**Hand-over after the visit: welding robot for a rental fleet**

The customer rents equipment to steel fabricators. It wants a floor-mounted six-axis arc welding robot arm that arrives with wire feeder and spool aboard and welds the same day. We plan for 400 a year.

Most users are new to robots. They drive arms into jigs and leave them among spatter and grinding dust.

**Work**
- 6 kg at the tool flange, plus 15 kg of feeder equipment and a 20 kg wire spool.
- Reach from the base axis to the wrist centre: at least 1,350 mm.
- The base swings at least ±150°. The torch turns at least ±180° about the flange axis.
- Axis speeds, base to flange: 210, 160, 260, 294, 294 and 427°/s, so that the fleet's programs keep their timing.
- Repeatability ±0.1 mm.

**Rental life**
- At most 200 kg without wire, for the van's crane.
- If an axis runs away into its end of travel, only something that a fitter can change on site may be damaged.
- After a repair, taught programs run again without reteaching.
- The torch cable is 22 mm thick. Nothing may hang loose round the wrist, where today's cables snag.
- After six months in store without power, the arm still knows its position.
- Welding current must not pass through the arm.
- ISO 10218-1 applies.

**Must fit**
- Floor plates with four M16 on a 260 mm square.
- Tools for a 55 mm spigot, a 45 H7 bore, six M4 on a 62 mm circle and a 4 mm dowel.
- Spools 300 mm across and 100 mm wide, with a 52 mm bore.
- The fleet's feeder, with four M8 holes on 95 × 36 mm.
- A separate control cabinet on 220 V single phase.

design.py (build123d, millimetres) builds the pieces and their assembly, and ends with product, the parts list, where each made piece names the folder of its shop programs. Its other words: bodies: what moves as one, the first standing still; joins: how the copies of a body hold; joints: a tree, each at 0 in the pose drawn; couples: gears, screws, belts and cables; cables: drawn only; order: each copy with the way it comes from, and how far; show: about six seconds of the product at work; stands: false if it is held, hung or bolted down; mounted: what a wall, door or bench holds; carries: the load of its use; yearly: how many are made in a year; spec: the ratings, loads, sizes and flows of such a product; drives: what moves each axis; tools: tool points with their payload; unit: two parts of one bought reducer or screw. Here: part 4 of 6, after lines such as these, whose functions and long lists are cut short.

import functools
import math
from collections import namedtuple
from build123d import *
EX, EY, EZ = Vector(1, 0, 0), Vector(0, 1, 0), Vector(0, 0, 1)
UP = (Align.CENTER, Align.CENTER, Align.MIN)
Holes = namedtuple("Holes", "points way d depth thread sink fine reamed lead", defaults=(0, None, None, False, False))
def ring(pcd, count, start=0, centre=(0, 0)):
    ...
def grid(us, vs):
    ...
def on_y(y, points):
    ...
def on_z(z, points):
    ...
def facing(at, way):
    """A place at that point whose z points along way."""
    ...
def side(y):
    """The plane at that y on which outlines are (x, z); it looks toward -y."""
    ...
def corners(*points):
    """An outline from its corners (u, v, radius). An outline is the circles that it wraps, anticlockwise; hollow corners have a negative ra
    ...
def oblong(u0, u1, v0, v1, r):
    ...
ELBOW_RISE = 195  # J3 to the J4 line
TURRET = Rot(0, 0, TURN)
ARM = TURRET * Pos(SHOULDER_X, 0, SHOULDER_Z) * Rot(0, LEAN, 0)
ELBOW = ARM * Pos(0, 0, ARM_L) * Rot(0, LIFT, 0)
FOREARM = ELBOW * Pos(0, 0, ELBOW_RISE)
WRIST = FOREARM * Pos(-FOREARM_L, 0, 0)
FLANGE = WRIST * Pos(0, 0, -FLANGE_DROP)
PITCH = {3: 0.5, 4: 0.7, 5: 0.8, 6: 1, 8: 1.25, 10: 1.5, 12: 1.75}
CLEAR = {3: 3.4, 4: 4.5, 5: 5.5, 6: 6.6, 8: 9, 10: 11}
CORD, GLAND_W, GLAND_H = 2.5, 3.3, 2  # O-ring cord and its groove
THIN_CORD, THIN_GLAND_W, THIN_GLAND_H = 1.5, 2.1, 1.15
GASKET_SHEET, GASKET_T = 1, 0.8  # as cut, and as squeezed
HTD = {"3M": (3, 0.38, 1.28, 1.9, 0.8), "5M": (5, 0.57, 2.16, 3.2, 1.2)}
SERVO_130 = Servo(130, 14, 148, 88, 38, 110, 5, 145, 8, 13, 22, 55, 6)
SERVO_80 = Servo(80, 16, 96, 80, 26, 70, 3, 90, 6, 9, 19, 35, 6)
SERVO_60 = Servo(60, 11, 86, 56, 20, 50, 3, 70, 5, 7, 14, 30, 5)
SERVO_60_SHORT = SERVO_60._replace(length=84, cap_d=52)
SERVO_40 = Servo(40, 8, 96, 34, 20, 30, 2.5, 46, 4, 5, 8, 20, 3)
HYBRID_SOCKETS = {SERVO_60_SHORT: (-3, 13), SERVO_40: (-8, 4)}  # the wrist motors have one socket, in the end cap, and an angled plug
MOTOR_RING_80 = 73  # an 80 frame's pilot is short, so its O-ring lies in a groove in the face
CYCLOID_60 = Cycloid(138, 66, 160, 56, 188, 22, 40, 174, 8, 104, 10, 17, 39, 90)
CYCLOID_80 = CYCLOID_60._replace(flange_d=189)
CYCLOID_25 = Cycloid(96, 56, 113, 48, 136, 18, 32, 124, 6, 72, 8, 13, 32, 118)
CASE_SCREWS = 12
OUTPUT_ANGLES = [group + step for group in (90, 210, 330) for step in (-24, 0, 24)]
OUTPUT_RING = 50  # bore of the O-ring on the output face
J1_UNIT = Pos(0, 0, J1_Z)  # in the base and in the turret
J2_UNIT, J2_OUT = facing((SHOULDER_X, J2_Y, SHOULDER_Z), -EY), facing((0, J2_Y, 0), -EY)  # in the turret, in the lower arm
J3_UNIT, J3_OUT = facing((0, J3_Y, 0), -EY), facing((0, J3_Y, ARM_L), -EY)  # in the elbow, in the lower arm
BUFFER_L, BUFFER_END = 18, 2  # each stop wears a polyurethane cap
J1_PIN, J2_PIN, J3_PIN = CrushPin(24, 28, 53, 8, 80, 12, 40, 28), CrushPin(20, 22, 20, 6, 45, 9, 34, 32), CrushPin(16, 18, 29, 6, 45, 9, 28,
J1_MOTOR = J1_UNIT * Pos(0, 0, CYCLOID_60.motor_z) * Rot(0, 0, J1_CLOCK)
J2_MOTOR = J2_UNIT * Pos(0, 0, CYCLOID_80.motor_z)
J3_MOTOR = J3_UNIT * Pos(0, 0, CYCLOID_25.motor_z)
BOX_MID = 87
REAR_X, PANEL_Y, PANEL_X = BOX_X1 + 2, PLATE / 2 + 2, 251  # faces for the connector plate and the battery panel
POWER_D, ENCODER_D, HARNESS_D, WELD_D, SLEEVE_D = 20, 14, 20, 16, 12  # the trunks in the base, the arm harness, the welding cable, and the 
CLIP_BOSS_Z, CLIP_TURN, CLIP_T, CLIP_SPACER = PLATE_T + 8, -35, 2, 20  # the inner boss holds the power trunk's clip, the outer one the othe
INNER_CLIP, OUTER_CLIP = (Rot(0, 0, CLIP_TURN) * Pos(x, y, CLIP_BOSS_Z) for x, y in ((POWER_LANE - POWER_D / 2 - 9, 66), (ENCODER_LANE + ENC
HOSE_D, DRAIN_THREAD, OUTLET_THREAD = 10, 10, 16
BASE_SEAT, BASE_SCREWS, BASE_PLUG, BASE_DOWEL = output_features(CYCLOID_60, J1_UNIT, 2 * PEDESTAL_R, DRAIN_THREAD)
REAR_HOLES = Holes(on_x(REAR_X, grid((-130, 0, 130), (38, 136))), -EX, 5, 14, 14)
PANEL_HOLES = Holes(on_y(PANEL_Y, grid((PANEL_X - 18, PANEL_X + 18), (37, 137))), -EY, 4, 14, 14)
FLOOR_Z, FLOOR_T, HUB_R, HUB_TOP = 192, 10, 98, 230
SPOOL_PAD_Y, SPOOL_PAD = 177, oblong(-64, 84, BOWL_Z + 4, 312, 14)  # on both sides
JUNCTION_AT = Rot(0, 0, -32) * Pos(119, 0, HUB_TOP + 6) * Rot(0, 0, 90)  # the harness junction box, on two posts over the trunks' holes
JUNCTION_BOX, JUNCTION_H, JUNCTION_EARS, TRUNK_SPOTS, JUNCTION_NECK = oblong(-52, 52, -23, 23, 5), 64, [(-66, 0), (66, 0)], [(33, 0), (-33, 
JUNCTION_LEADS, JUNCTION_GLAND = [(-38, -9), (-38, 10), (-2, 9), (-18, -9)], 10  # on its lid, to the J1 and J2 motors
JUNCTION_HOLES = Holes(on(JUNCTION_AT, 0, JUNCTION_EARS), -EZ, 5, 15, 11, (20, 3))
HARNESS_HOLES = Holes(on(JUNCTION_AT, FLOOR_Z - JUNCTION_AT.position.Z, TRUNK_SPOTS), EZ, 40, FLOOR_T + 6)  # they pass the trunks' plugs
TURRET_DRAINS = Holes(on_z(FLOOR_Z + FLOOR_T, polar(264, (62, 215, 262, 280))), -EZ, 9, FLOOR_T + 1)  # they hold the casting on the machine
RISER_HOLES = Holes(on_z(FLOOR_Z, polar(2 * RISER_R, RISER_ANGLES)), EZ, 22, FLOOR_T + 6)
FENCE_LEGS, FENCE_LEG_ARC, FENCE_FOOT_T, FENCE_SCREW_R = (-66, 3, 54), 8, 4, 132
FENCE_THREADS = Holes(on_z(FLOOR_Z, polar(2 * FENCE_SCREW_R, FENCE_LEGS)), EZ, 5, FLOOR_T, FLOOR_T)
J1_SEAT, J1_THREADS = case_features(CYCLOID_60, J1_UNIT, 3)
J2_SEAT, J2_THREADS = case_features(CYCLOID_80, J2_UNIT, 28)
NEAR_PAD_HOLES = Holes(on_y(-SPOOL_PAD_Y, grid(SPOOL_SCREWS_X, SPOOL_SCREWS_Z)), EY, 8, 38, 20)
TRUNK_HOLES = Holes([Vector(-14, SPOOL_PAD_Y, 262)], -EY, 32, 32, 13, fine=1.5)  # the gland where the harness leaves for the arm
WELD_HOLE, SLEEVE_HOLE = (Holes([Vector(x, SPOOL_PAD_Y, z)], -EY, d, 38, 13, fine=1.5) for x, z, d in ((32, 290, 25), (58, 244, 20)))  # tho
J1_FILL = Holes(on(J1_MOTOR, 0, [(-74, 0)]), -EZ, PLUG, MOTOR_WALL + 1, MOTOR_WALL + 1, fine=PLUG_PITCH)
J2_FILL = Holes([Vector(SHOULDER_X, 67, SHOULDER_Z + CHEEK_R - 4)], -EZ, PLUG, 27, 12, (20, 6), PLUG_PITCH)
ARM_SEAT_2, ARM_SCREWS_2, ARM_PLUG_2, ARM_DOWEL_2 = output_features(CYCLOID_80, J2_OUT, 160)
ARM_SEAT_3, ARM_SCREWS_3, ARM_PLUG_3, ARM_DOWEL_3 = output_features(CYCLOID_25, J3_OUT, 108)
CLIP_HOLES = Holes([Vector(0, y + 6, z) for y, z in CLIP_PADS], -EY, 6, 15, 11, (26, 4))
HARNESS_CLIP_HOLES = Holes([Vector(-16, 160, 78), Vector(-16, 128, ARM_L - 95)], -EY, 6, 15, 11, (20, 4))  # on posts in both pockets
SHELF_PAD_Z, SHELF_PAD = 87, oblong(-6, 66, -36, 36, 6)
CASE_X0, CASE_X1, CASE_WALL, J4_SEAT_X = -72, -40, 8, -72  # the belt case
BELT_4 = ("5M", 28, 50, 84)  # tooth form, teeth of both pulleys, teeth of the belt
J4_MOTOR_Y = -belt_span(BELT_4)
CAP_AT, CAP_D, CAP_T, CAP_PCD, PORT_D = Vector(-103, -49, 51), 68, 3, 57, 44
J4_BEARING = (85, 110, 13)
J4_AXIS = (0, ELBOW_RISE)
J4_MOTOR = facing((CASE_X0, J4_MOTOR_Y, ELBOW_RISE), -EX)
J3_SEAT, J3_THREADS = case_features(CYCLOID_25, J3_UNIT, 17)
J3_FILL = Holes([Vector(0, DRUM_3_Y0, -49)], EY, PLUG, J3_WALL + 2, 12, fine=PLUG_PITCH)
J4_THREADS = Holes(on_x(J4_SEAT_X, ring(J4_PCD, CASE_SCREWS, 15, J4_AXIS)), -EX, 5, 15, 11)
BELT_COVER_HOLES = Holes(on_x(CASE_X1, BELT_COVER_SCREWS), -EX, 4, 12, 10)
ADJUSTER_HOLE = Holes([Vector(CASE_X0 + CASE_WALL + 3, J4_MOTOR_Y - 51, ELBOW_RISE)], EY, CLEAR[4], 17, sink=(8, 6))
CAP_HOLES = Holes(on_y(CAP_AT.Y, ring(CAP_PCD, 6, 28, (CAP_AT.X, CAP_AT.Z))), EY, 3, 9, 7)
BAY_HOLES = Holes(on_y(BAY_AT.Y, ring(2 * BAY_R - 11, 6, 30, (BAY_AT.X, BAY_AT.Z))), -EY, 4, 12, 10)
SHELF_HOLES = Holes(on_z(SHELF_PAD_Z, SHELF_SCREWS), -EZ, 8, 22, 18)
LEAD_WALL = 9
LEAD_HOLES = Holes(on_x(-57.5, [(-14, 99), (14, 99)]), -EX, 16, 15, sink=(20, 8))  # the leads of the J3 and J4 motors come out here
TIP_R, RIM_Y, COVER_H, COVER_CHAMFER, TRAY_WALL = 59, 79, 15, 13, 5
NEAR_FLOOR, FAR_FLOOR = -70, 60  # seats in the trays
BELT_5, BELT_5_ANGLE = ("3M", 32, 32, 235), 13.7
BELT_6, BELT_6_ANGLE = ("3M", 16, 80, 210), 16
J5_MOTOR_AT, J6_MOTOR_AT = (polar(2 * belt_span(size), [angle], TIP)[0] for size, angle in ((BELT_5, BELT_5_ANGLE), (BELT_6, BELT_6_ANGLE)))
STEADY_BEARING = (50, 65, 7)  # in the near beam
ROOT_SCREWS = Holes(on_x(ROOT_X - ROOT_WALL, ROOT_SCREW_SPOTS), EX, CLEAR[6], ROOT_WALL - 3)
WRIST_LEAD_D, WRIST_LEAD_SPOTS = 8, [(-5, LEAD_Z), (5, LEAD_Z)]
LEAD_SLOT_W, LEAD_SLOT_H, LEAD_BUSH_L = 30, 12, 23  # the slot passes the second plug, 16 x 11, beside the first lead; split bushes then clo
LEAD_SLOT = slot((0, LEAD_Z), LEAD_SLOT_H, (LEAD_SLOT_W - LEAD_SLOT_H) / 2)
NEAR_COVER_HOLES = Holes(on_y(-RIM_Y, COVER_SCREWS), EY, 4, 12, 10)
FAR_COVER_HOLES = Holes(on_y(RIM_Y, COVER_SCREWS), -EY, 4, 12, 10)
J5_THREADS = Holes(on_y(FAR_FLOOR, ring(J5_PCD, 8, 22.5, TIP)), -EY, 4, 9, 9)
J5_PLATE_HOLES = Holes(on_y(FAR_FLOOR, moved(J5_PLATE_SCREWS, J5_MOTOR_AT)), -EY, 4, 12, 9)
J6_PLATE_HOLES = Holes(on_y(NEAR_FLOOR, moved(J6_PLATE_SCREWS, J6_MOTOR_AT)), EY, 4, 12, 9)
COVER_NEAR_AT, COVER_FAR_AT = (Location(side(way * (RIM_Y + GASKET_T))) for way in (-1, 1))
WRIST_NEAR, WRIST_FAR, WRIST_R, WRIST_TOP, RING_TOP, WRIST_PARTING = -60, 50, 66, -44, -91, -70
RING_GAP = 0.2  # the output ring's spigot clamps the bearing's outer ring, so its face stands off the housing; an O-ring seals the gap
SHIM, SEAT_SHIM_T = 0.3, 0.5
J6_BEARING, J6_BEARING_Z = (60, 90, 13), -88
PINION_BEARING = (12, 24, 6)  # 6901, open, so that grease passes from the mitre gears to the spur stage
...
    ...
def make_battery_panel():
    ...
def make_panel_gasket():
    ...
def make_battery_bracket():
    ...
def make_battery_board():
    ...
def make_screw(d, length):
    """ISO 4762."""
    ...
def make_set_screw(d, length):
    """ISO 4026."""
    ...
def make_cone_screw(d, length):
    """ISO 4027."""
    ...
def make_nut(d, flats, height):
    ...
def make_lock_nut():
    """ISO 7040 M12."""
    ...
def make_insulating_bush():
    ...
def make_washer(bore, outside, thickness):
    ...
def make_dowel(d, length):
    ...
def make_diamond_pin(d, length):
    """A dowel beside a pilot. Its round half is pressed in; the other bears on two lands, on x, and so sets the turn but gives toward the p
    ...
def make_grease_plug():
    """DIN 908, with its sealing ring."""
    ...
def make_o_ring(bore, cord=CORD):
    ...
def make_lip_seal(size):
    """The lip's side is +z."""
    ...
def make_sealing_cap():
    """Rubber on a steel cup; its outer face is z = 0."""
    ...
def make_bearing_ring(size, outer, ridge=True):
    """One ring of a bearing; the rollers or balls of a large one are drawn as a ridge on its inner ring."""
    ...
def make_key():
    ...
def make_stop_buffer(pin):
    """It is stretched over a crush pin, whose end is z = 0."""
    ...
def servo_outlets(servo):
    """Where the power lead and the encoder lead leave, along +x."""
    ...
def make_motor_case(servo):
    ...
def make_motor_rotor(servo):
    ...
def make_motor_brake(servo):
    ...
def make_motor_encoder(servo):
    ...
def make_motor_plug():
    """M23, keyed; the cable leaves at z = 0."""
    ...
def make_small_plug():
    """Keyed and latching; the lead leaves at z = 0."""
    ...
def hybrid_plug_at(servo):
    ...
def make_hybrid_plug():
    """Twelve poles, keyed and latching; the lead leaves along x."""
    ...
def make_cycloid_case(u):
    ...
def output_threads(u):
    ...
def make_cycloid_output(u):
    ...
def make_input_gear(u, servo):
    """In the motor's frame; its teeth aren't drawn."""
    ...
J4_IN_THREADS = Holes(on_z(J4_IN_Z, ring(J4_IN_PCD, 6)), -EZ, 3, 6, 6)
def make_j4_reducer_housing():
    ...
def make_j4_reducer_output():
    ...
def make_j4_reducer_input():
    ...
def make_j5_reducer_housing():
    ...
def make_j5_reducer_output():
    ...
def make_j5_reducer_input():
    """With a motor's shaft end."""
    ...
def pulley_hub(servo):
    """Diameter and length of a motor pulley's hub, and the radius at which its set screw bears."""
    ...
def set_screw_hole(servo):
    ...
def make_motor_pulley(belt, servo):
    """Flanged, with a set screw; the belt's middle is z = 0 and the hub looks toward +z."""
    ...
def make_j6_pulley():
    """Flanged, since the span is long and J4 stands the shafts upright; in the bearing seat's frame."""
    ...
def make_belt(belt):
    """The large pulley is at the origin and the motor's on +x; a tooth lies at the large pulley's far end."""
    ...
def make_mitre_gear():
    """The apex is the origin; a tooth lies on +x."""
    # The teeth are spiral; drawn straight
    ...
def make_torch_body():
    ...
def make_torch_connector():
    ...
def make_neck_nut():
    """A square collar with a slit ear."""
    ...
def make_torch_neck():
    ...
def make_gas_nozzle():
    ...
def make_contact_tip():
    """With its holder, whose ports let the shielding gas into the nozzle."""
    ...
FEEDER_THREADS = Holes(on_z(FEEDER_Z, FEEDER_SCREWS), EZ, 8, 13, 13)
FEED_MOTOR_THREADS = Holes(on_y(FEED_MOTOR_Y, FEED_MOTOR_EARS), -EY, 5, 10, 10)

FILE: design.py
def make_feeder_frame():
    with BuildPart() as frame:
        block(150, 320, -25, 32, FEEDER_Z, FEEDER_Z + 13)
        block(165, 318, 0, 14, FEEDER_Z, 30)
        block(PIVOTS_X[0] - 7, PIVOTS_X[1] + 7, 0, 14, 30, PIVOT_Z + 5)
        extrude(wrap(corners((-25, FEEDER_Z), (-25, -42, 20), (-38, -22, 8), (-38, 20, 8), (-24, 34, 6), (24, 34, 6), (38, 20, 8), (38, -22, 8), (25, -42, 20), (25, FEEDER_Z)), plane=Plane.YZ.offset(148)), 28)  # outlet block
        extrude(wrap(corners((303, FEEDER_Z + 13), (318, FEEDER_Z + 13), (318, -22, 8), (327, -12, 4), (327, 26, 4), (303, 26)), plane=side(-24)), 38, dir=EY)  # inlet block
        spin([(16, -25), (33, -25, 2), (33, 54), (37, 55), (37, 148), (16, 148)], way=EX)  # outlet tube
        rod(7, (230, ROLL_Y, 0), (264, ROLL_Y, 0))  # middle guide
        block(240, 254, -14, 1, -7, 7)
        rod(32, (247, 1, -31), (247, -12, -31))  # drive gear
        rod(12, (247, 1, -31), (247, -16, -31))
        for x, pivot in zip(ROLLS_X, PIVOTS_X):  # axles with their heads
            spin([(0, -1), (5, -1), (5, 19), (12, 19), (12, 26, 2), (7, 26), (7, 28, 1), (0, 28)], (x, 0, ROLL_Z), -EY)
            spin([(0, -1), (4, -1), (4, 22), (10, 22), (10, 25, 1.5), (0, 25)], (x, 0, -ROLL_Z), -EY)
            spin([(0, -1), (2.5, -1), (2.5, 22), (5, 22), (5, 25, 1.5), (0, 25)], (pivot, 0, PIVOT_Z), -EY)
        spin([(0, 320), (7, 320), (7, INLET_X - 2), (6, INLET_X), (0, INLET_X)], (0, ROLL_Y, 0), EX)  # nipple for the conduit
        for head in ((170, -38, -4), (171, -38, 16), (318, -24, -8), (315, -24, 18)):
            spin([(0, -1), (4.5, -1), (4.5, 3, 2), (0, 3)], head, -EY)
        rod(10, (155, -40, -3), (155, -30, -3), Mode.SUBTRACT)
        rod(3, (140, ROLL_Y, 0), (INLET_X, ROLL_Y, 0), Mode.SUBTRACT)
        machine(FEEDER_THREADS, FEED_MOTOR_THREADS)
    return frame.part


def make_feed_motor():
    """Pancake motor with its gearbox."""
    front, rear = FEED_MOTOR_EARS
    with BuildPart() as motor:
        spin([(0, 0), (34, 0), (34, 22), (54, 22, 4), (54, 52, 8), (22, 52), (22, 56), (0, 56)], on_y(FEED_MOTOR_Y, [FEED_MOTOR_AT])[0], EY)
        extrude(wrap([(*front, 7), (*FEED_MOTOR_AT, 36), (*rear, 7), (*FEED_MOTOR_AT, 36)], plane=side(FEED_MOTOR_Y)), 5, dir=EY)
        machine(Holes(FEED_MOTOR_THREADS.points, EY, CLEAR[5], 5))
    return motor.part


@functools.cache
def make_feed_roll():
    return turned_piece([(5, 0), (17.5, 0), (17.5, 14), (19, 14), (19, 23, 2), (13, 23), (13, 19), (5, 19)])


def make_pressure_arms():
    with BuildPart() as arms:
        for pivot, roll, knob in zip(PIVOTS_X, ROLLS_X, KNOBS_X):
            way = 1 if knob > roll else -1
            outline = corners((pivot - way * 8, 46, 6), (pivot - way * 8, 22, 5), (roll - way * 17, 3, 8), (roll + way * 17, 3, 8), (roll + way * 19, 35, 4), (knob + way * 10, 35, 2), (knob + way * 10, 44, 3))
            extrude(wrap(outline, plane=side(0)), 22)
            spin([(0, 0), (11, 0), (11, 32, 4), (0, 32)], (knob, -12, 64))
            rod(15, (knob, -12, 43), (knob, -12, 65))
            spin([(11, 21), (15, 21), (15, 24, 1), (11, 24)], (roll, 0, -ROLL_Z), -EY)  # pressure roll
        block(225, 270, -20, -2, 36, 44)
        machine(Holes(on_y(0, grid(ROLLS_X, [-ROLL_Z])), -EY, 8, 22), Holes(on_y(0, grid(PIVOTS_X, [PIVOT_Z])), -EY, 5, 22))
    return arms.part


def make_spool_spindle():
    return turned_piece([(0, -22), (6, -22), (6, HOOD_T), (24, HOOD_T), (24, 8), (10, 8), (10, 108), (15, 108), (15, 114), (0, 114)])


def make_spool_hub():
    """For spools with a 52 bore; the friction brake is inside."""
    with BuildPart() as hub:
        spin([(10.1, 8), (64, 8), (64, 14, 2), (25, 14), (25, 132), (17, 132), (17, 108), (10.1, 108)])
        rod(9, (44.5, 0, 13), (44.5, 0, 28))  # drive pin
    return hub.part


def make_spool_nut():
    with BuildPart() as nut:
        with BuildSketch(Plane.XY.offset(122)):
            Circle(37)
            with PolarLocations(56, 6, 10):
                Circle(25, mode=Mode.SUBTRACT)
            fillet(vertices(), 3)
        extrude(amount=16)
        spin([(0, 116), (36, 116), (36, 122), (23, 122), (23, 142, 3), (0, 142)])
        Cylinder(25, 132, align=UP, mode=Mode.SUBTRACT)
    return nut.part


@functools.cache
def make_grommet(hole, bore, wall, rim, flare=0):
    """It sits on a wall from z = 0 to wall; its bore widens downward by flare a side."""
    return turned_piece([(bore / 2 + flare, -3), (hole / 2, -3), (hole / 2 + 2, 0), (hole / 2, 0), (hole / 2, wall), (rim / 2, wall), (rim / 2, wall + 4, 2), (bore / 2, wall + 4)])


@functools.cache
def make_blanking_plug(hole, wall):
    """It sits on a wall from z = 0 to wall."""
    return turned_piece([(0, -2), (hole / 2 - 0.5, -2), (hole / 2 + 0.7, 0), (hole / 2, 0), (hole / 2, wall), (hole / 2 + 3, wall), (hole / 2 + 3, wall + 2, 1), (0, wall + 2)])


@functools.cache
def make_lead_bush():
    """Split; it is squeezed in its slot, and so grips the leads."""
    with BuildPart() as bush:
        with BuildSketch():
            add(wrap(LEAD_SLOT, 0.15))
            with Locations(*WRIST_LEAD_SPOTS):
                Circle(WRIST_LEAD_D / 2, mode=Mode.SUBTRACT)
        extrude(amount=LEAD_BUSH_L)
    return bush.part


def make_conduit_coupling():
    """It sits on the guide plate; the wire leaves by the small bore."""
    top = BRACKET_T
    return turned_piece([(2, -14), (10, -14), (10, top), (19, top), (19, top + 5, 2), (CONDUIT_D / 2, top + 5), (CONDUIT_D / 2, CONDUIT_STOP), (2, CONDUIT_STOP)])


@functools.cache
def make_multipole_socket():
    with BuildPart() as socket:
        extrude(wrap(oblong(-56.5, 56.5, -21.5, 21.5, 4)), 4)
        extrude(wrap(oblong(-46.5, 46.5, -20, 20, 5)), 28)
        extrude(wrap(oblong(-42, 42, -16.5, 16.5, 2)), -22)
        extrude(wrap(oblong(-43, 43, -17, 17, 3), plane=Plane.XY.offset(18)), 10, mode=Mode.SUBTRACT)
        with Locations((0, 0, 18)):
            with GridLocations(10, 10, 8, 3):
                Cylinder(1.25, 8, align=UP)
        machine(Holes(on_z(4, grid((-51.5, 51.5), (-16, 16))), -EZ, CLEAR[4], 4))
    return socket.part


@functools.cache
def make_bulkhead(thread, head, height, tail, bore):
    """A round fitting that a nut holds in a plate: its shoulder is z = 0."""
    return turned_piece([(bore / 2, -tail), (thread / 2, -tail), (thread / 2, 0), (head / 2, 0), (head / 2, 0.4 * height), (0.42 * head, 0.45 * height), (0.42 * head, height), (bore / 2, height)])


def make_cable_gland(thread=GLAND_D, cable=HARNESS_D):
    """Closed on its cable."""
    return make_bulkhead(thread, thread + 8, GLAND_L, GLAND_TAIL, cable)


def make_turret_junction():
    """The trunks and the arm harness are clamped in its split glands, and their plugs mate under its lid."""
    with BuildPart() as junction:
        extrude(wrap([(*ear, 7.5) for ear in JUNCTION_EARS]), 4)
        extrude(wrap(JUNCTION_BOX), JUNCTION_H)
        for spot, d in zip(TRUNK_SPOTS, (POWER_D, ENCODER_D)):
            rod(d + 10, (*spot, 1), (*spot, -JUNCTION_NECK))
        for spot in JUNCTION_LEADS:
            rod(15, (*spot, 1), (*spot, JUNCTION_H + JUNCTION_GLAND))
        rod(HARNESS_D + 10, (0, 0, JUNCTION_H / 2), (JUNCTION_EARS[1][0] - 7, 0, JUNCTION_H / 2))
        machine(Holes(on_z(4, JUNCTION_EARS), -EZ, CLEAR[5], 4))
    return junction.part


def make_elbow_junction():
    """The harness's moulded breakout, in the gland's frame: six leads run on from it without a contact."""
    end = -GLAND_TAIL - BREAKOUT_L
    return turned_piece([(0, end), (15, end, 2), (15, -GLAND_TAIL), (HARNESS_D / 2, -GLAND_TAIL), (HARNESS_D / 2, GLAND_L), (0, GLAND_L)])


@functools.cache
def make_p_clip(bore):
    """The screw is at the origin, and the cable runs along y."""
    r = bore / 2
    with BuildPart() as clip:
        with BuildSketch(Plane.XZ):
            with Locations((r + 9, r + 1.5)):
                Circle(r + 1.5)
            with Locations((-7, 0)):
                Rectangle(r + 16, CLIP_T, align=(Align.MIN, Align.MIN))
            with Locations((r + 9, r + 1.5)):
                Circle(r, mode=Mode.SUBTRACT)
        extrude(amount=7.5, both=True)
        machine(Holes([EZ * CLIP_T], -EZ, CLEAR[6], CLIP_T))
    return clip.part


@functools.cache
def make_cell():
    return turned_piece([(0, 0), (CELL_D / 2, 0, 0.5), (CELL_D / 2, CELL_L - 1, 0.5), (2.5, CELL_L - 1), (2.5, CELL_L), (0, CELL_L)])


@functools.cache
def make_cable_tie():
    """Round a cell and through the bracket's slots; y is the distance from the bracket."""
    r = CELL_D / 2
    path = [(0.3 - r, 0.3 - BATTERY_ANGLE.t, 0.3), (r - 0.3, 0.3 - BATTERY_ANGLE.t, 0.3), (0, r, r)]
    with BuildPart() as tie:
        with BuildSketch():
            add(wrap(path, 1))
            add(wrap(path), mode=Mode.SUBTRACT)
        extrude(amount=1.8, both=True)
        block(-2.5, 2.5, CELL_D + 0.5, CELL_D + 4, -2.8, 2.8)
    return tie.part


@functools.cache
def make_button_screw(d, length):
    """ISO 7380."""
    head = 7 if d == 8 else 0.95 * d
    with BuildPart() as screw:
        spin([(0, -length), (0.39 * d, -length), (d / 2, 0.11 * d - length), (d / 2, 0), (head, 0), (head, 0.1 * d), (0.7 * d, 0.42 * d, d / 2), (0.39 * d, 0.55 * d), (0, 0.55 * d)])
        with BuildSketch(Plane.XY.offset(0.55 * d)):
            RegularPolygon({3: 2, 4: 2.5, 8: 5}[d] / 2, 6, major_radius=False)
        extrude(amount=-0.35 * d, mode=Mode.SUBTRACT)
    return screw.part


def heads(frame, holes, lift=0.0):
    """Places for the screws of these holes, whose heads lie so far before the holes' start."""
    return [frame * facing(p - holes.way * lift, -holes.way) for p in holes.points]


def spots(frame, z, points):
    return [frame * Pos(u, v, z) for u, v in points]


def case_ring_at(unit):
    return Pos(0, 0, unit.seat_z + 4 + GLAND_W / 2)


def motor_screws(place, servo):
    return spots(place, servo.flange, ring(servo.pcd, 4, 45))


def dowels(frame, holes):
    """Places for dowels that are pressed to the floor of these holes."""
    return heads(frame, holes, -holes.depth)


def diamond_pins(frame, holes, pilot=(0, 0, 0)):
    """The same for diamond pins, each with its lands across the line to the axis of the pilot or round dowel."""
    return [frame * Location(Plane(p + holes.way * holes.depth, holes.way.cross(p - pilot), -holes.way)) for p in holes.points if p != Vector(pilot)]


def gear_screw_at(servo):
    return facing((0, 0, -servo.shaft_l - 8), -EZ)


def set_screw_at(servo, length):
    return facing((pulley_hub(servo)[2] + length, 0, set_screw_hole(servo).points[0].Z), EX)


if __name__ == "__main__":
    FACE_RING = Pos(0, 0, -GLAND_H / 2)
    assembly = Compound(children=[
        Location() * make_base(),  # Base-1
        Location(Plane.YZ.offset(REAR_X)) * make_connector_gasket(),  # Connector gasket-1
        REAR_AT * make_connector_plate(),  # Connector plate-1
        *[p * make_screw(5, 12) for p in heads(Location(), REAR_HOLES, PANEL_T + GASKET_T)],  # Connector plate screw
        *[p * make_multipole_socket() for p in spots(REAR, 0, SOCKET_SPOTS)],  # Multipole socket
        *[p * make_screw(4, 8) for p in spots(REAR, 4, SOCKET_SCREWS)],  # Socket screw
        REAR * Pos(*GREASE_AT) * make_bulkhead(OUTLET_THREAD, 22, 16, 16, 8),  # Grease outlet-1
        REAR_AT * Pos(*GREASE_AT, -5) * make_nut(OUTLET_THREAD, 22, 5),  # Grease outlet nut-1
        REAR * Pos(*WELD_SOCKET_AT) * make_bulkhead(20, 32, 22, 22, 13),  # Welding socket-1
        REAR_AT * Pos(*WELD_SOCKET_AT, -6) * make_nut(20, 27, 6),  # Welding socket nut-1
        REAR * Pos(*GAS_AT) * make_bulkhead(14, 22, 24, 16, 6),  # Gas coupling-1
        REAR_AT * Pos(*GAS_AT, -5) * make_nut(14, 19, 5),  # Gas coupling nut-1
        REAR * Pos(*FEEDER_SOCKET_AT) * make_bulkhead(16, 20, 8, 15, 10),  # Feeder socket-1
        REAR_AT * Pos(*FEEDER_SOCKET_AT, -4) * make_nut(16, 19, 4),  # Feeder socket nut-1
        REAR_AT * facing((*EARTH_AT, 0), -EZ) * make_screw(6, 16),  # Earth stud-1
        REAR * Pos(*EARTH_AT) * make_nut(6, 10, 5.2),  # Earth nut-1
        Location(side(PANEL_Y + GASKET_T)) * make_panel_gasket(),  # Battery panel gasket-1
        PANEL_AT * make_battery_panel(),  # Battery panel-1
        *[p * make_screw(4, 12) for p in heads(Location(), PANEL_HOLES, PANEL_T + GASKET_T)],  # Battery panel screw
        BATTERY * make_battery_bracket(),  # Battery bracket-1
        *[p * make_screw(4, 6) for p in spots(BATTERY, BATTERY_ANGLE.t, BRACKET_SPOTS)],  # Battery bracket screw
        *[LEG * facing((u, BOX_MID - CELL_L / 2, CELL_D / 2), EY) * make_cell() for u in CELLS_OUT],  # Encoder cell
        *[LEG * facing((u, BOX_MID, 0), -EY) * make_cable_tie() for u in CELLS_OUT],  # Cable tie
        *[p * make_nut(3, 5.5, STANDOFF) for p in spots(BOARD, -STANDOFF, BOARD_SPOTS)],  # Standoff
        *[p * make_screw(3, 5) for p in spots(LEG * Pos(BOARD_OUT, BOX_MID), 0, BOARD_SPOTS)],  # Standoff screw
        BOARD * make_battery_board(),  # Battery board-1
        *[p * make_screw(3, 5) for p in spots(BOARD, BOARD_T, BOARD_SPOTS)],  # Board screw
        INNER_CLIP * make_p_clip(POWER_D),  # Power trunk clip-1
        INNER_CLIP * Pos(0, 0, CLIP_T) * make_screw(6, 12),  # Trunk clip screw-1
        OUTER_CLIP * make_p_clip(WELD_D),  # Base cable clip-1
        ENCODER_CLIP * make_p_clip(ENCODER_D),  # Encoder trunk clip-1
        SLEEVE_CLIP * Pos(0, 0, -CLIP_SPACER) * make_washer(6.4, 12, CLIP_SPACER),  # Clip spacer-1
        SLEEVE_CLIP * make_p_clip(SLEEVE_D),  # Base sleeve clip-1
        SLEEVE_CLIP * Pos(0, 0, CLIP_T) * make_screw(6, 45),  # Clip stack screw-1

        J1_UNIT * make_cycloid_output(CYCLOID_60),  # J1 reducer output-1
        J1_UNIT * FACE_RING * make_o_ring(OUTPUT_RING),  # J1 output O-ring-1
        *[p * make_diamond_pin(8, 18) for p in diamond_pins(Location(), BASE_DOWEL)],  # J1 output dowel
        *[p * make_screw(10, 30) for p in heads(Location(), BASE_SCREWS)],  # J1 output screw
        *[p * make_bulkhead(DRAIN_THREAD, 18, 20, 8, 7) for p in heads(Location(), BASE_PLUG)],  # J1 drain fitting
        TURRET * make_turret(),  # Turret-1
        TURRET * J1_UNIT * make_cycloid_case(CYCLOID_60),  # J1 reducer case-1
        TURRET * J1_UNIT * case_ring_at(CYCLOID_60) * make_o_ring(CYCLOID_60.body_d - 2 * GLAND_H),  # J1 case O-ring-1
        *[p * make_screw(8, 30) for p in heads(TURRET, J1_THREADS, CYCLOID_60.seat_z - CYCLOID_60.flange_z)],  # J1 case screw
        TURRET * J1_MOTOR * make_motor_case(SERVO_130),  # J1 motor-1
        TURRET * J1_MOTOR * make_motor_rotor(SERVO_130),  # J1 rotor-1
        TURRET * J1_MOTOR * make_motor_brake(SERVO_130),  # J1 brake-1
        TURRET * J1_MOTOR * make_motor_encoder(SERVO_130),  # J1 encoder-1
        TURRET * J1_MOTOR * make_input_gear(CYCLOID_60, SERVO_130),  # J1 input gear-1
        TURRET * J1_MOTOR * gear_screw_at(SERVO_130) * make_screw(6, 20),  # J1 gear screw-1
        TURRET * J1_MOTOR * FACE_RING * make_o_ring(SERVO_130.pilot),  # J1 motor O-ring-1
        *[p * make_screw(8, 25) for p in motor_screws(TURRET * J1_MOTOR, SERVO_130)],  # J1 motor screw
        *[TURRET * J1_MOTOR * facing(p, EX) * make_motor_plug() for p in servo_outlets(SERVO_130)],  # J1 motor plug
        *[p * make_grease_plug() for p in heads(TURRET, J1_FILL)],  # J1 fill plug
        J1_STOP_AT * make_j1_crush_pin(),  # J1 crush pin-1
        J1_STOP_AT * Pos(0, 0, J1_PIN.free) * make_stop_buffer(J1_PIN),  # J1 buffer-1
        *[p * make_screw(J1_PIN.screw, J1_PIN.screw_l) for p in heads(J1_STOP_AT, crush_pin_hole(J1_PIN))],  # J1 buffer screw
        TURRET * JUNCTION_AT * make_turret_junction(),  # Turret junction-1
        *[p * make_screw(5, 12) for p in heads(TURRET, JUNCTION_HOLES, 4)],  # Turret junction screw
        TURRET * Pos(HARNESS_HOLES.points[0]) * make_grommet(HARNESS_HOLES.d, POWER_D + 1, FLOOR_T, HARNESS_HOLES.d + 4, 7),  # Power trunk grommet-1
        TURRET * Pos(HARNESS_HOLES.points[1]) * make_grommet(HARNESS_HOLES.d, ENCODER_D + 1, FLOOR_T, HARNESS_HOLES.d + 4, 9),  # Encoder trunk grommet-1
        *[p * make_blanking_plug(TURRET_DRAINS.d, FLOOR_T) for p in heads(TURRET, TURRET_DRAINS, -FLOOR_T)],  # Floor plug
        TURRET * Pos(RISER_HOLES.points[0]) * make_grommet(RISER_HOLES.d, WELD_D, FLOOR_T, RISER_HOLES.d + 4, 2),  # Welding cable grommet-1
        TURRET * Pos(RISER_HOLES.points[1]) * make_grommet(RISER_HOLES.d, SLEEVE_D, FLOOR_T, RISER_HOLES.d + 4, 3),  # Sleeve grommet-1
        TURRET * make_cable_fence(),  # Cable fence-1
        *[p * make_screw(5, 12) for p in heads(TURRET, FENCE_THREADS, FENCE_FOOT_T)],  # Cable fence screw
        *[p * make_cable_gland() for p in heads(TURRET, TRUNK_HOLES)],  # Turret gland
        *[p * make_cable_gland(WELD_HOLE.d, WELD_D) for p in heads(TURRET, WELD_HOLE)],  # Welding cable gland
        *[p * make_cable_gland(SLEEVE_HOLE.d, SLEEVE_D) for p in heads(TURRET, SLEEVE_HOLE)],  # Sleeve gland

        TURRET * J2_UNIT * make_cycloid_case(CYCLOID_80),  # J2 reducer case-1
        TURRET * J2_UNIT * case_ring_at(CYCLOID_80) * make_o_ring(CYCLOID_80.body_d - 2 * GLAND_H),  # J2 case O-ring-1
        *[p * make_screw(8, 30) for p in heads(TURRET, J2_THREADS, CYCLOID_80.seat_z - CYCLOID_80.flange_z)],  # J2 case screw
        TURRET * J2_MOTOR * make_motor_case(SERVO_130),  # J2 motor-1
        TURRET * J2_MOTOR * make_motor_rotor(SERVO_130),  # J2 rotor-1
        TURRET * J2_MOTOR * make_motor_brake(SERVO_130),  # J2 brake-1
        TURRET * J2_MOTOR * make_motor_encoder(SERVO_130),  # J2 encoder-1
        TURRET * J2_MOTOR * make_input_gear(CYCLOID_80, SERVO_130),  # J2 input gear-1
        TURRET * J2_MOTOR * gear_screw_at(SERVO_130) * make_screw(6, 20),  # J2 gear screw-1
        TURRET * J2_MOTOR * FACE_RING * make_o_ring(SERVO_130.pilot),  # J2 motor O-ring-1
        *[p * make_screw(8, 25) for p in motor_screws(TURRET * J2_MOTOR, SERVO_130)],  # J2 motor screw
        *[TURRET * J2_MOTOR * facing(p, EX) * make_motor_plug() for p in servo_outlets(SERVO_130)],  # J2 motor plug
        *[p * make_grease_plug() for p in heads(TURRET, J2_FILL)],  # J2 fill plug
        *[p * make_j2_crush_pin() for p in J2_STOPS_AT],  # J2 crush pin
        *[p * Pos(0, 0, J2_PIN.free) * make_stop_buffer(J2_PIN) for p in J2_STOPS_AT],  # J2 buffer
        *[p * make_screw(J2_PIN.screw, J2_PIN.screw_l) for at in J2_STOPS_AT for p in heads(at, crush_pin_hole(J2_PIN))],  # J2 buffer screw
        ARM * make_lower_arm(),  # Lower arm-1
        ARM * J2_OUT * make_cycloid_output(CYCLOID_80),  # J2 reducer output-1
        ARM * J2_OUT * FACE_RING * make_o_ring(OUTPUT_RING),  # J2 output O-ring-1
        *[p * make_diamond_pin(8, 18) for p in diamond_pins(ARM, ARM_DOWEL_2)],  # J2 output dowel
        *[p * make_screw(10, 30) for p in heads(ARM, ARM_SCREWS_2)],  # J2 output screw
        *[p * make_grease_plug() for p in heads(ARM, ARM_PLUG_2)],  # J2 drain plug
        *[p * make_p_clip(WELD_D) for p in heads(ARM, CLIP_HOLES)],  # Cable clip
        *[p * Rot(0, 0, 180) * make_p_clip(SLEEVE_D) for p in heads(ARM, CLIP_HOLES, 2)],  # Sleeve clip
        *[p * make_screw(6, 12) for p in heads(ARM, CLIP_HOLES, 4)],  # Clip screw
        *[p * make_p_clip(HARNESS_D) for p in heads(ARM, HARNESS_CLIP_HOLES)],  # Harness clip
        *[p * make_screw(6, 10) for p in heads(ARM, HARNESS_CLIP_HOLES, 2)],  # Harness clip screw

        ARM * J3_OUT * make_cycloid_output(CYCLOID_25),  # J3 reducer output-1
        ARM * J3_OUT * FACE_RING * make_o_ring(OUTPUT_RING),  # J3 output O-ring-1
        *[p * make_diamond_pin(6, 14) for p in diamond_pins(ARM, ARM_DOWEL_3, J3_OUT.position)],  # J3 output dowel
        *[p * make_screw(8, 25) for p in heads(ARM, ARM_SCREWS_3)],  # J3 output screw
        *[p * make_grease_plug() for p in heads(ARM, ARM_PLUG_3)],  # J3 drain plug
        J3_STOP_AT * make_j3_crush_pin(),  # J3 crush pin-1
        J3_STOP_AT * Pos(0, 0, J3_PIN.free) * make_stop_buffer(J3_PIN),  # J3 buffer-1
        *[p * make_screw(J3_PIN.screw, J3_PIN.screw_l) for p in heads(J3_STOP_AT, crush_pin_hole(J3_PIN))],  # J3 buffer screw
        ELBOW * make_elbow_housing(),  # Elbow housing-1
        ELBOW * J3_UNIT * make_cycloid_case(CYCLOID_25),  # J3 reducer case-1
        ELBOW * J3_UNIT * case_ring_at(CYCLOID_25) * make_o_ring(CYCLOID_25.body_d - 2 * GLAND_H),  # J3 case O-ring-1
        *[p * make_screw(6, 25) for p in heads(ELBOW, J3_THREADS, CYCLOID_25.seat_z - CYCLOID_25.flange_z)],  # J3 case screw
        ELBOW * J3_MOTOR * make_motor_case(SERVO_80),  # J3 motor-1
        ELBOW * J3_MOTOR * make_motor_rotor(SERVO_80),  # J3 rotor-1
        ELBOW * J3_MOTOR * make_motor_brake(SERVO_80),  # J3 brake-1
        ELBOW * J3_MOTOR * make_motor_encoder(SERVO_80),  # J3 encoder-1
        ELBOW * J3_MOTOR * make_input_gear(CYCLOID_25, SERVO_80),  # J3 input gear-1
        ELBOW * J3_MOTOR * gear_screw_at(SERVO_80) * make_screw(6, 20),  # J3 gear screw-1
        ELBOW * J3_MOTOR * Pos(0, 0, -THIN_GLAND_H / 2) * make_o_ring(MOTOR_RING_80, THIN_CORD),  # J3 motor O-ring-1
        *[ELBOW * J3_MOTOR * facing(p, EX) * make_small_plug() for p in servo_outlets(SERVO_80)],  # J3 motor plug
        *[p * make_screw(6, 20) for p in motor_screws(ELBOW * J3_MOTOR, SERVO_80)],  # J3 motor screw
        *[p * make_grease_plug() for p in heads(ELBOW, J3_FILL)],  # J3 fill plug
        ELBOW * facing(CAP_AT, -EY) * make_cap_gasket(),  # Elbow cap gasket-1
        ELBOW * facing(CAP_AT - EY * GASKET_T, -EY) * make_elbow_cap(),  # Elbow cap-1
        *[p * make_button_screw(3, 10) for p in heads(ELBOW, CAP_HOLES, CAP_T + GASKET_T)],  # Elbow cap screw
        BAY * Pos(0, 0, -GASKET_T) * make_bay_gasket(),  # Bay gasket-1
        BAY * make_bay_cover(),  # Bay cover-1
        *[p * make_screw(4, 12) for p in heads(ELBOW, BAY_HOLES, BAY_COVER_T + GASKET_T)],  # Bay cover screw
        GLAND * make_elbow_junction(),  # Elbow junction-1
        GLAND * make_cable_gland(),  # Cable gland-1
        BAY * Pos(*BAY_GLAND_AT, -6) * make_nut(GLAND_D, 36, 6),  # Gland nut-1
        *[p * make_grommet(LEAD_HOLES.d, 13.6, LEAD_WALL, 19.5) for p in heads(ELBOW, LEAD_HOLES, -LEAD_WALL)],  # Lead grommet

        ELBOW * J4_UNIT * make_j4_reducer_housing(),  # J4 reducer housing-1
        ELBOW * J4_UNIT * make_j4_reducer_input(),  # J4 wave generator-1
        ELBOW * J4_UNIT * make_j4_reducer_output(),  # J4 reducer output-1
        *[p * make_screw(5, 16) for p in heads(ELBOW, J4_THREADS, 8)],  # J4 reducer screw
        ELBOW * J4_UNIT * Pos(0, 0, J4_IN_Z) * make_j4_hollow_pulley(),  # J4 hollow pulley-1
        *[p * make_screw(3, 16) for p in heads(ELBOW * J4_UNIT, J4_IN_THREADS, J4_PULLEY_W)],  # J4 pulley screw
        ELBOW * J4_MOTOR_CASE * make_motor_case(SERVO_60),  # J4 motor-1
        ELBOW * J4_ROTOR * make_motor_rotor(SERVO_60),  # J4 rotor-1
        ELBOW * J4_MOTOR_CASE * make_motor_brake(SERVO_60),  # J4 brake-1
        ELBOW * J4_MOTOR_CASE * make_motor_encoder(SERVO_60),  # J4 encoder-1
        *[ELBOW * J4_MOTOR_CASE * facing(p, EX) * make_small_plug() for p in servo_outlets(SERVO_60)],  # J4 motor plug
        ELBOW * J4_ROTOR * J4_PULLEY * make_motor_pulley(BELT_4, SERVO_60),  # J4 motor pulley-1
        ELBOW * J4_ROTOR * J4_PULLEY * set_screw_at(SERVO_60, 4) * make_set_screw(3, 4),  # J4 set screw-1

        ELBOW * facing((BELT_4_X, *J4_AXIS), EX) * Rot(0, 0, 180) * make_belt(BELT_4),  # J4 belt-1
        ELBOW * facing((CASE_X0 + CASE_WALL, J4_MOTOR_Y, ELBOW_RISE), EX) * make_nut_plate(),  # J4 nut plate-1
        *[p * make_screw(5, 20) for p in motor_screws(ELBOW * J4_MOTOR, SERVO_60)],  # J4 motor screw
        *[p * make_screw(4, 25) for p in heads(ELBOW, ADJUSTER_HOLE)],  # J4 belt adjuster
        ELBOW * Location(Plane.YZ.offset(CASE_X1)) * make_belt_gasket(),  # Belt cover gasket-1
        ELBOW * Location(Plane.YZ.offset(CASE_X1 + GASKET_T)) * make_belt_cover(),  # Belt cover-1
        *[p * make_screw(4, 12) for p in heads(ELBOW, BELT_COVER_HOLES, BELT_COVER_T + GASKET_T)],  # Belt cover screw
        ELBOW * J4_UNIT * make_j4_shaft(),  # J4 shaft-1
        *[p * make_screw(5, 20) for p in heads(ELBOW * J4_UNIT, J4_SHAFT_HOLES)],  # J4 shaft screw
        *[p * make_diamond_pin(5, 14) for p in diamond_pins(ELBOW * J4_UNIT, J4_OUT_DOWEL)],  # J4 output dowel
        *[p * make_diamond_pin(6, 16) for p in diamond_pins(ELBOW * J4_UNIT, J4_SHAFT_DOWEL)],  # Forearm dowel
        *[ELBOW * J4_UNIT * Pos(0, 0, z - LEAD_BUSH_L) * make_lead_bush() for z in (J4_COLLAR, -J4_SHAFT_L)],  # Lead bush
        ELBOW * J4_UNIT * Pos(0, 0, 3 - GUARD_SEAT) * make_guard_tube(),  # Guard tube-1
        J4_BEARING_AT * make_bearing_ring(J4_BEARING, True),  # J4 bearing outer ring-1
        J4_BEARING_AT * make_bearing_ring(J4_BEARING, False),  # J4 bearing inner ring-1
        FOREARM * make_forearm(),  # Forearm-1
        *[p * make_screw(6, 25) for p in heads(FOREARM, ROOT_SCREWS)],  # Forearm screw
        FOREARM * Location(side(-RIM_Y)) * make_cover_gasket(),  # Cover gasket-1
        FOREARM * COVER_FAR_AT * make_cover_gasket(),  # Cover gasket-2
        FOREARM * COVER_NEAR_AT * make_near_cover(),  # Near cover-1
        FOREARM * COVER_FAR_AT * make_far_cover(),  # Far cover-1
        *[p * make_screw(4, 12) for p in heads(FOREARM, NEAR_COVER_HOLES, 3 + GASKET_T)],  # Near cover screw
        *[p * make_screw(4, 12) for p in heads(FOREARM, FAR_COVER_HOLES, 3 + GASKET_T)],  # Far cover screw

        FOREARM * J5_MOTOR_CASE * make_motor_case(SERVO_60_SHORT),  # J5 motor-1
        FOREARM * J5_ROTOR * make_motor_rotor(SERVO_60_SHORT),  # J5 rotor-1
        FOREARM * J5_MOTOR_CASE * make_motor_brake(SERVO_60_SHORT),  # J5 brake-1
        FOREARM * J5_MOTOR_CASE * make_motor_encoder(SERVO_60_SHORT),  # J5 encoder-1
        FOREARM * J5_MOTOR_CASE * hybrid_plug_at(SERVO_60_SHORT) * make_hybrid_plug(),  # J5 motor plug-1
        FOREARM * J5_MOTOR * Pos(0, 0, -MOTOR_PLATE_T) * make_j5_motor_plate(),  # J5 motor plate-1
        *[p * make_screw(5, 12) for p in motor_screws(FOREARM * J5_MOTOR, SERVO_60)],  # J5 motor screw
        *[p * make_washer(4.3, 9, 0.8) for p in heads(FOREARM, J5_PLATE_HOLES, MOTOR_PLATE_T)],  # J5 plate washer
        *[p * make_screw(4, 12) for p in heads(FOREARM, J5_PLATE_HOLES, MOTOR_PLATE_T + 0.8)],  # J5 plate screw
        FOREARM * J5_ROTOR * J5_PULLEY * make_motor_pulley(BELT_5, SERVO_60),  # J5 motor pulley-1
        FOREARM * J5_ROTOR * J5_PULLEY * set_screw_at(SERVO_60, 4) * make_set_screw(3, 4),  # J5 set screw-1
        FOREARM * J5_INPUT * J5_PULLEY * make_belt(BELT_5),  # J5 belt-1
        FOREARM * J5_INPUT * J5_PULLEY * make_motor_pulley(BELT_5, SERVO_60),  # J5 input pulley-1
        FOREARM * J5_INPUT * J5_PULLEY * set_screw_at(SERVO_60, 4) * make_set_screw(3, 4),  # J5 input set screw-1
        FOREARM * J5_INPUT * make_j5_reducer_input(),  # J5 wave generator-1
        FOREARM * J5_UNIT * make_j5_reducer_housing(),  # J5 reducer housing-1
        FOREARM * J5_UNIT * make_j5_reducer_output(),  # J5 reducer output-1
        *[p * make_screw(4, 12) for p in heads(FOREARM, J5_THREADS, 6)],  # J5 reducer screw
        WRIST * make_wrist_housing(),  # Wrist housing-1
        *[p * make_screw(4, 12) for p in heads(WRIST, J5_OUT_SCREWS)],  # J5 output screw
        *[p * make_diamond_pin(4, 10) for p in diamond_pins(WRIST, J5_DOWELS._replace(depth=5))],  # J5 dowel
        *[p * make_grease_plug() for p in heads(WRIST, WRIST_FILL)],  # Wrist fill plug
        *[p * make_grease_plug() for p in heads(WRIST, MITRE_FILL)],  # Mitre fill plug

        FOREARM * J6_MOTOR_CASE * make_motor_case(SERVO_40),  # J6 motor-1
        FOREARM * J6_ROTOR * make_motor_rotor(SERVO_40),  # J6 rotor-1
        FOREARM * J6_MOTOR_CASE * make_motor_brake(SERVO_40),  # J6 brake-1
        FOREARM * J6_MOTOR_CASE * make_motor_encoder(SERVO_40),  # J6 encoder-1
        FOREARM * J6_MOTOR_CASE * hybrid_plug_at(SERVO_40) * make_hybrid_plug(),  # J6 motor plug-1
        FOREARM * Location(side(NEAR_FLOOR)) * Pos(*J6_MOTOR_AT) * make_j6_motor_plate(),  # J6 motor plate-1
        *[p * make_screw(4, 10) for p in motor_screws(FOREARM * J6_MOTOR, SERVO_40)],  # J6 motor screw
        *[p * make_washer(4.3, 9, 0.8) for p in heads(FOREARM, J6_PLATE_HOLES, MOTOR_PLATE_T)],  # J6 plate washer
        *[p * make_screw(4, 12) for p in heads(FOREARM, J6_PLATE_HOLES, MOTOR_PLATE_T + 0.8)],  # J6 plate screw
        FOREARM * J6_ROTOR * J6_PULLEY * make_motor_pulley(BELT_6, SERVO_40),  # J6 motor pulley-1
        FOREARM * J6_ROTOR * J6_PULLEY * set_screw_at(SERVO_40, 5) * make_set_screw(3, 5),  # J6 set screw-1
        MITRE_SHAFT * Pos(0, 0, WRIST_NEAR - BELT_6_Y) * make_belt(BELT_6),  # J6 belt-1
        MITRE_SHAFT * make_j6_pulley(),  # J6 input pulley-1
        MITRE_SHAFT * make_mitre_shaft(),  # Mitre shaft-1
        MITRE_SHAFT * make_key(),  # Pulley key-1
        MITRE_SHAFT * Pos(0, 0, SHAFT_END + 0.5) * make_washer(4.3, 16, 1.5),  # Shaft end washer-1
        MITRE_SHAFT * Pos(0, 0, SHAFT_END + 2) * make_button_screw(4, 10),  # Shaft end screw-1
        MITRE_BEARING_AT * make_bearing_ring(MITRE_BEARING, True, False),  # Mitre bearing outer ring-1
        MITRE_BEARING_AT * make_bearing_ring(MITRE_BEARING, False, False),  # Mitre bearing inner ring-1
        WRIST * SEAT_AT * make_mitre_shim(),  # Mitre shim-1
        TAIL_BEARING_AT * make_bearing_ring(TAIL_BEARING, True, False),  # Tail bearing outer ring-1
        TAIL_BEARING_AT * make_bearing_ring(TAIL_BEARING, False, False),  # Tail bearing inner ring-1
        MITRE_SHAFT * Pos(0, 0, TAIL_Z) * make_washer(TAIL_BEARING[0], 10, SHIM),  # Tail shim-1
        MITRE_BEARING_AT * Pos(0, 0, MITRE_BEARING[2]) * make_washer(12.1, 15.4, 1),  # Mitre spacer-1
        WRIST * SEAT_AT * make_bearing_seat(),  # Bearing seat-1
        *[p * make_screw(4, 16) for p in heads(WRIST * SEAT_AT, SEAT_HOLES)],  # Bearing seat screw
        STEADY_AT * make_bearing_ring(STEADY_BEARING, True),  # J5 bearing outer ring-1
        STEADY_AT * make_bearing_ring(STEADY_BEARING, False),  # J5 bearing inner ring-1
        DRIVING_MITRE * make_mitre_gear(),  # Driving mitre gear-1
        DRIVING_MITRE * CROSS_PIN * make_washer(PIN_D - 0.8, PIN_D, PIN_L),  # Mitre shaft pin-1
        PINION * make_mitre_gear(),  # Driven mitre gear-1
        PINION * CROSS_PIN * make_washer(PIN_D - 0.8, PIN_D, PIN_L),  # Pinion pin-1
        PINION * make_j6_pinion(),  # J6 pinion-1
        PINION * Pos(0, 0, PINION_TOP + PINION_BEARING[2]) * make_pinion_spacer(),  # Pinion spacer-1
        *[p * make_bearing_ring(PINION_BEARING, True, False) for p in PINION_BEARINGS],  # Pinion bearing outer ring
        *[p * make_bearing_ring(PINION_BEARING, False, False) for p in PINION_BEARINGS],  # Pinion bearing inner ring
        ECCENTRIC_AT * make_eccentric_sleeve(),  # Eccentric sleeve-1
        ECCENTRIC_AT * Pos(0, 0, ECCENTRIC_FOOT - SHIM) * make_washer(PINION_POCKET, ECCENTRIC_D - 0.1, SHIM),  # Sleeve shim-1
        ECCENTRIC_AT * facing((LOCK_TIP_R + 16, 0, LOCK_Z), EX) * make_cone_screw(6, 16),  # Eccentric set screw-1
        ECCENTRIC_AT * Pos(0, 0, PINION_MOUTH) * make_sealing_cap(),  # Sealing cap-1
        GEAR * make_j6_gear(),  # J6 gear-1
        *[p * make_screw(4, 20) for p in heads(GEAR, WHEEL_HOLES)],  # J6 gear screw
        WRIST * Pos(0, 0, J6_BEARING_Z) * make_bearing_ring(J6_BEARING, True),  # J6 bearing outer ring-1
        WRIST * Pos(0, 0, J6_BEARING_Z) * make_bearing_ring(J6_BEARING, False),  # J6 bearing inner ring-1
        WRIST * facing((0, 0, TOP_SEAL_Z + TOP_SEAL[2]), -EZ) * make_lip_seal(TOP_SEAL),  # Upper lip seal-1
        OUTPUT_CAP * Pos(0, 0, -RING_T) * make_lip_seal(FOOT_SEAL),  # Flange lip seal-1
        OUTPUT_CAP * Pos(0, 0, RING_GAP - GLAND_H / 2) * make_o_ring(RING_SEAL),  # Output ring O-ring-1
        OUTPUT_CAP * make_output_ring(),  # Output ring-1
        *[p * make_screw(5, 16) for p in heads(OUTPUT_CAP, RING_HOLES)],  # Output ring screw
        FLANGE * make_tool_flange(),  # Tool flange-1
        FLANGE * make_flange_liner(),  # Flange liner-1

        FLANGE * make_insulating_disc(),  # Insulating disc-1
        *[p * make_screw(4, 16) for p in heads(FLANGE, DISC_HOLES)],  # Disc screw
        *[p * make_dowel(*TORCH_DOWEL) for holes in DISC_DOWELS for p in dowels(FLANGE, holes)],  # Disc dowel
        FLANGE * make_torch_bracket(),  # Torch bracket-1
        *[p * make_screw(4, 12) for p in heads(FLANGE, MOUNT_HOLES)],  # Torch bracket screw
        FLANGE * make_torch_clamp(),  # Torch clamp-1
        *[p * make_screw(5, 16) for p in heads(FLANGE, BAR_HOLES)],  # Torch clamp screw
        dowels(FLANGE, CLAMP_DOWELS)[0] * make_dowel(*TORCH_DOWEL),  # Clamp dowel-1
        diamond_pins(FLANGE, CLAMP_DOWELS, CLAMP_DOWELS.points[0])[0] * make_diamond_pin(*TORCH_DOWEL),  # Clamp diamond pin-1
        FLANGE * facing((TORCH_KEY_X, 0, TORCH_KEY.points[0].Z), EX) * make_dowel(TORCH_KEY.d, 20),  # Torch key-1
        FLANGE * make_clamp_cap(),  # Clamp cap-1
        *[p * make_screw(4, 16) for p in heads(FLANGE, CLAMP_CAP_HOLES)],  # Clamp cap screw
        FLANGE * make_torch_body(),  # Torch body-1
        FLANGE * make_torch_connector(),  # Torch connector-1
        FLANGE * make_neck_nut(),  # Neck nut-1
        FLANGE * make_torch_neck(),  # Torch neck-1
        FLANGE * NOZZLE * make_gas_nozzle(),  # Gas nozzle-1
        FLANGE * NOZZLE * make_contact_tip(),  # Contact tip-1

        ELBOW * Pos(0, 0, SHELF_PAD_Z) * make_shelf_riser(),  # Shelf riser-1
        FEEDER * Pos(0, 0, SHELF_TOP - SHELF_T) * make_feeder_shelf(),  # Feeder shelf-1
        *[p * make_screw(8, 40) for p in heads(ELBOW, SHELF_HOLES, RISER_T + SHELF_T - 8)],  # Shelf screw
        FEEDER * Pos(0, 0, SHELF_TOP) * make_feeder_pad(),  # Feeder pad-1
        *[p * make_insulating_bush() for p in spots(FEEDER, SHELF_TOP - FEEDER_SINKS.depth, FEEDER_SCREWS)],  # Insulating bush
        FEEDER * make_feeder_frame(),  # Feeder frame-1
        FEEDER * make_feed_motor(),  # Feed motor-1
        *[p * make_screw(5, 12) for p in heads(FEEDER, FEED_MOTOR_THREADS, 5)],  # Feed motor screw
        FEEDER * make_pressure_arms(),  # Pressure arms-1
        FEEDER * facing((ROLLS_X[0], 0, ROLL_Z), -EY) * make_feed_roll(),  # Front feed roll-1
        FEEDER * facing((ROLLS_X[1], 0, ROLL_Z), -EY) * make_feed_roll(),  # Rear feed roll-1
        *[p * make_washer(8.4, 16, 1.6) for p in heads(FEEDER, FEEDER_THREADS, PAD_T + FEEDER_SINKS.depth + BUSH_T)],  # Feeder washer
        *[p * make_button_screw(8, 20) for p in heads(FEEDER, FEEDER_THREADS, PAD_T + FEEDER_SINKS.depth + BUSH_T + 1.6)],  # Feeder screw

        TURRET * Location(side(-SPOOL_PAD_Y)) * make_spool_bracket(),  # Spool bracket-1
        *[p * make_washer(*BRACKET_WASHER) for p in heads(TURRET, NEAR_PAD_HOLES, BRACKET_T)],  # Spool bracket washer
        *[p * make_screw(8, 20) for p in heads(TURRET, NEAR_PAD_HOLES, BRACKET_T + BRACKET_WASHER[2])],  # Spool bracket screw
        GUIDE * make_conduit_coupling(),  # Conduit grommet-1
        GUIDE * Pos(0, 0, -6) * make_nut(20, 27, 6),  # Conduit nut-1
        TURRET * SPOOL * make_spool_cover(),  # Spool cover-1
        TURRET * SPOOL * make_spool_spindle(),  # Spool spindle-1
        TURRET * SPOOL * make_spool_hub(),  # Spool hub-1
        TURRET * SPOOL * make_spool_nut(),  # Spool nut-1
        TURRET * SPOOL * facing((0, 0, -BRACKET_T), -EZ) * make_lock_nut(),  # Spindle nut-1
    ])


# ---- The product
def made(folder, material, finish, count=1):
    return count, {"folder": folder, "material": material, "finish": finish}


def standard(name, count=1, **more):
    return count, {"bought": name, **more}


def screws(d, length, count=1):
    return standard(f"ISO4762 M{d}x{length}", count, finish="blackened steel")


def bought(name, material, finish, grams, count=1, **more):
    return standard(name, count, material=material, finish=finish, grams=grams, **more)


def diamond_pin(d, length):
    return bought(f"diamond locating pin {d} x {length}, straight, hardened and ground, shank p6", "bearing steel 100Cr6", "steel", round(d * d * length / 195, 1))


def thread(male, d, pitch, start, end):
    return {"male": male, "d": d, "pitch": pitch, "from": list(Vector(start)), "to": list(Vector(end))}


def tapped(holes):
    return [thread(False, holes.d, pitch_of(holes), p, p + holes.way * holes.thread) for p in holes.points]


def o_ring(bore, cord=CORD):
    return standard(f"ORING {bore}x{cord}")


def motor(joint, servo, rating, grams):
    """The fixed parts of a servo motor, and its rotor. The 80 and 130 frames close a reducer's grease room, and have a sealed shaft."""
    name = f"{joint} AC servo motor, {servo.frame} frame, 220 V {rating}, 24 V brake, 23-bit absolute encoder" + ", shaft oil seal" * (servo.frame > 60) + ", with its keyed latching plugs" * (servo is not SERVO_130)
    sockets = [{"threads": [thread(True, 23, 1, p - EX * 40, p - EX * 28)]} if servo is SERVO_130 else {} for p in servo_outlets(servo)]
    shaft = {"threads": [thread(False, 6, PITCH[6], (0, 0, -servo.shaft_l), (0, 0, 18 - servo.shaft_l))]} if servo.frame > 60 else {}
    fixed = {f"{joint} motor": bought(name, STEEL, BLACK, round(0.64 * grams), **sockets[0]), f"{joint} brake": bought(name, STEEL, "steel", round(0.11 * grams)), f"{joint} encoder": bought(name, ALUMINIUM, BLACK, round(0.04 * grams), **sockets[1])}
    if servo is not SERVO_130:
        fixed[f"{joint} motor plug"] = bought(name, "PA6", "black plastic", 6 if servo in HYBRID_SOCKETS else 2, 1 if servo in HYBRID_SOCKETS else 2)
    return fixed, {f"{joint} rotor": bought(name, STEEL, "steel", round(0.21 * grams), **shaft)}


def cycloid(joint, unit, servo, ratio, grams):
    """A reducer with its seals and screws: what goes with the case, with the output, and with the motor's shaft."""
    name = f"{joint} two-stage cycloidal reducer, {unit.flange_d} flange, {ratio}:1, with main bearings and input gear"
    large = unit is not CYCLOID_25
    case = {f"{joint} reducer case": bought(name, STEEL, "steel", round(0.43 * grams)), f"{joint} case O-ring": o_ring(unit.body_d - 2 * GLAND_H), f"{joint} case screw": screws(unit.screw, 30 if large else 25, CASE_SCREWS),
            f"{joint} motor O-ring": o_ring(servo.pilot) if large else o_ring(MOTOR_RING_80, THIN_CORD), f"{joint} motor screw": screws(servo.screw, 25 if large else 20, 4), f"{joint} fill plug": GREASE_PLUG}
    output = {f"{joint} reducer output": bought(name, STEEL, "steel", round(0.52 * grams), threads=tapped(output_threads(unit))), f"{joint} output O-ring": o_ring(OUTPUT_RING), f"{joint} output dowel": diamond_pin(8, 18) if large else diamond_pin(6, 14),
              f"{joint} output screw": screws(unit.out_screw, 30 if large else 25, len(OUTPUT_ANGLES)), **({"J1 drain fitting": DRAIN_FITTING} if joint == "J1" else {f"{joint} drain plug": GREASE_PLUG})}
    return case, output, {f"{joint} input gear": bought(name, STEEL, "steel", round(0.05 * grams)), f"{joint} gear screw": screws(6, 20)}


def crush_pins(joint, pin, count):
    return {f"{joint} crush pin": made(f"{joint.lower()}_crush_pin", PLATE_STEEL, "blackened steel", count), f"{joint} buffer screw": screws(pin.screw, pin.screw_l, count),
            f"{joint} buffer": bought(f"stop cap {pin.cap} x {BUFFER_L} for a {pin.d} pin, polyurethane 95 Shore A", "TPU", "#e4e4e0 plastic", round((pin.cap ** 2 - 0.9 * pin.d ** 2) / 60), count)}


def gland(hole, cables, grams):
    return bought(f"split cable gland M{hole.d} x {hole.fine}, cable {cables} mm", "PA6", "black plastic", grams, threads=[thread(True, hole.d, hole.fine, (0, 0, 0), (0, 0, -GLAND_TAIL))])


def gasket(folder):
    return made(folder, "rubber NBR", "#d8d8d4 rubber")


def p_clips(d, count=2):
    return bought(f"P-clip DIN 3016 {d} x 15, rubber-lined, for M6", "stainless steel 304", "stainless steel", d - 2, count)


def bearing(kind, size, grams):
    return bought(f"{kind} {size[0]} x {size[1]} x {size[2]}", "bearing steel 100Cr6", "steel", grams / 2)


def belt(size, grams):
    return bought(f"timing belt HTD {HTD[size[0]][0] * size[3]}-{size[0]}-{BELT_W}", "rubber", "black rubber", grams)


def pulley(size, servo, grams):
    return bought(f"timing pulley HTD {size[1]}-{size[0]}-{BELT_W}, flanged, bore {servo.shaft}", ALUMINIUM, "aluminium", grams, threads=tapped(set_screw_hole(servo)))


def bulkhead(piece, nut, name, material, finish, grams, d, wall, tail, height, nut_grams):
    """A fitting and the nut that holds it."""
    return {piece: bought(name, material, finish, grams, threads=[thread(True, d, 1.5, (0, 0, -wall / 2), (0, 0, -tail))]),
            nut: bought(f"lock nut M{d} x 1.5", "brass C360", "nickel", nut_grams, threads=[thread(False, d, 1.5, (0, 0, 0), (0, 0, height))])}
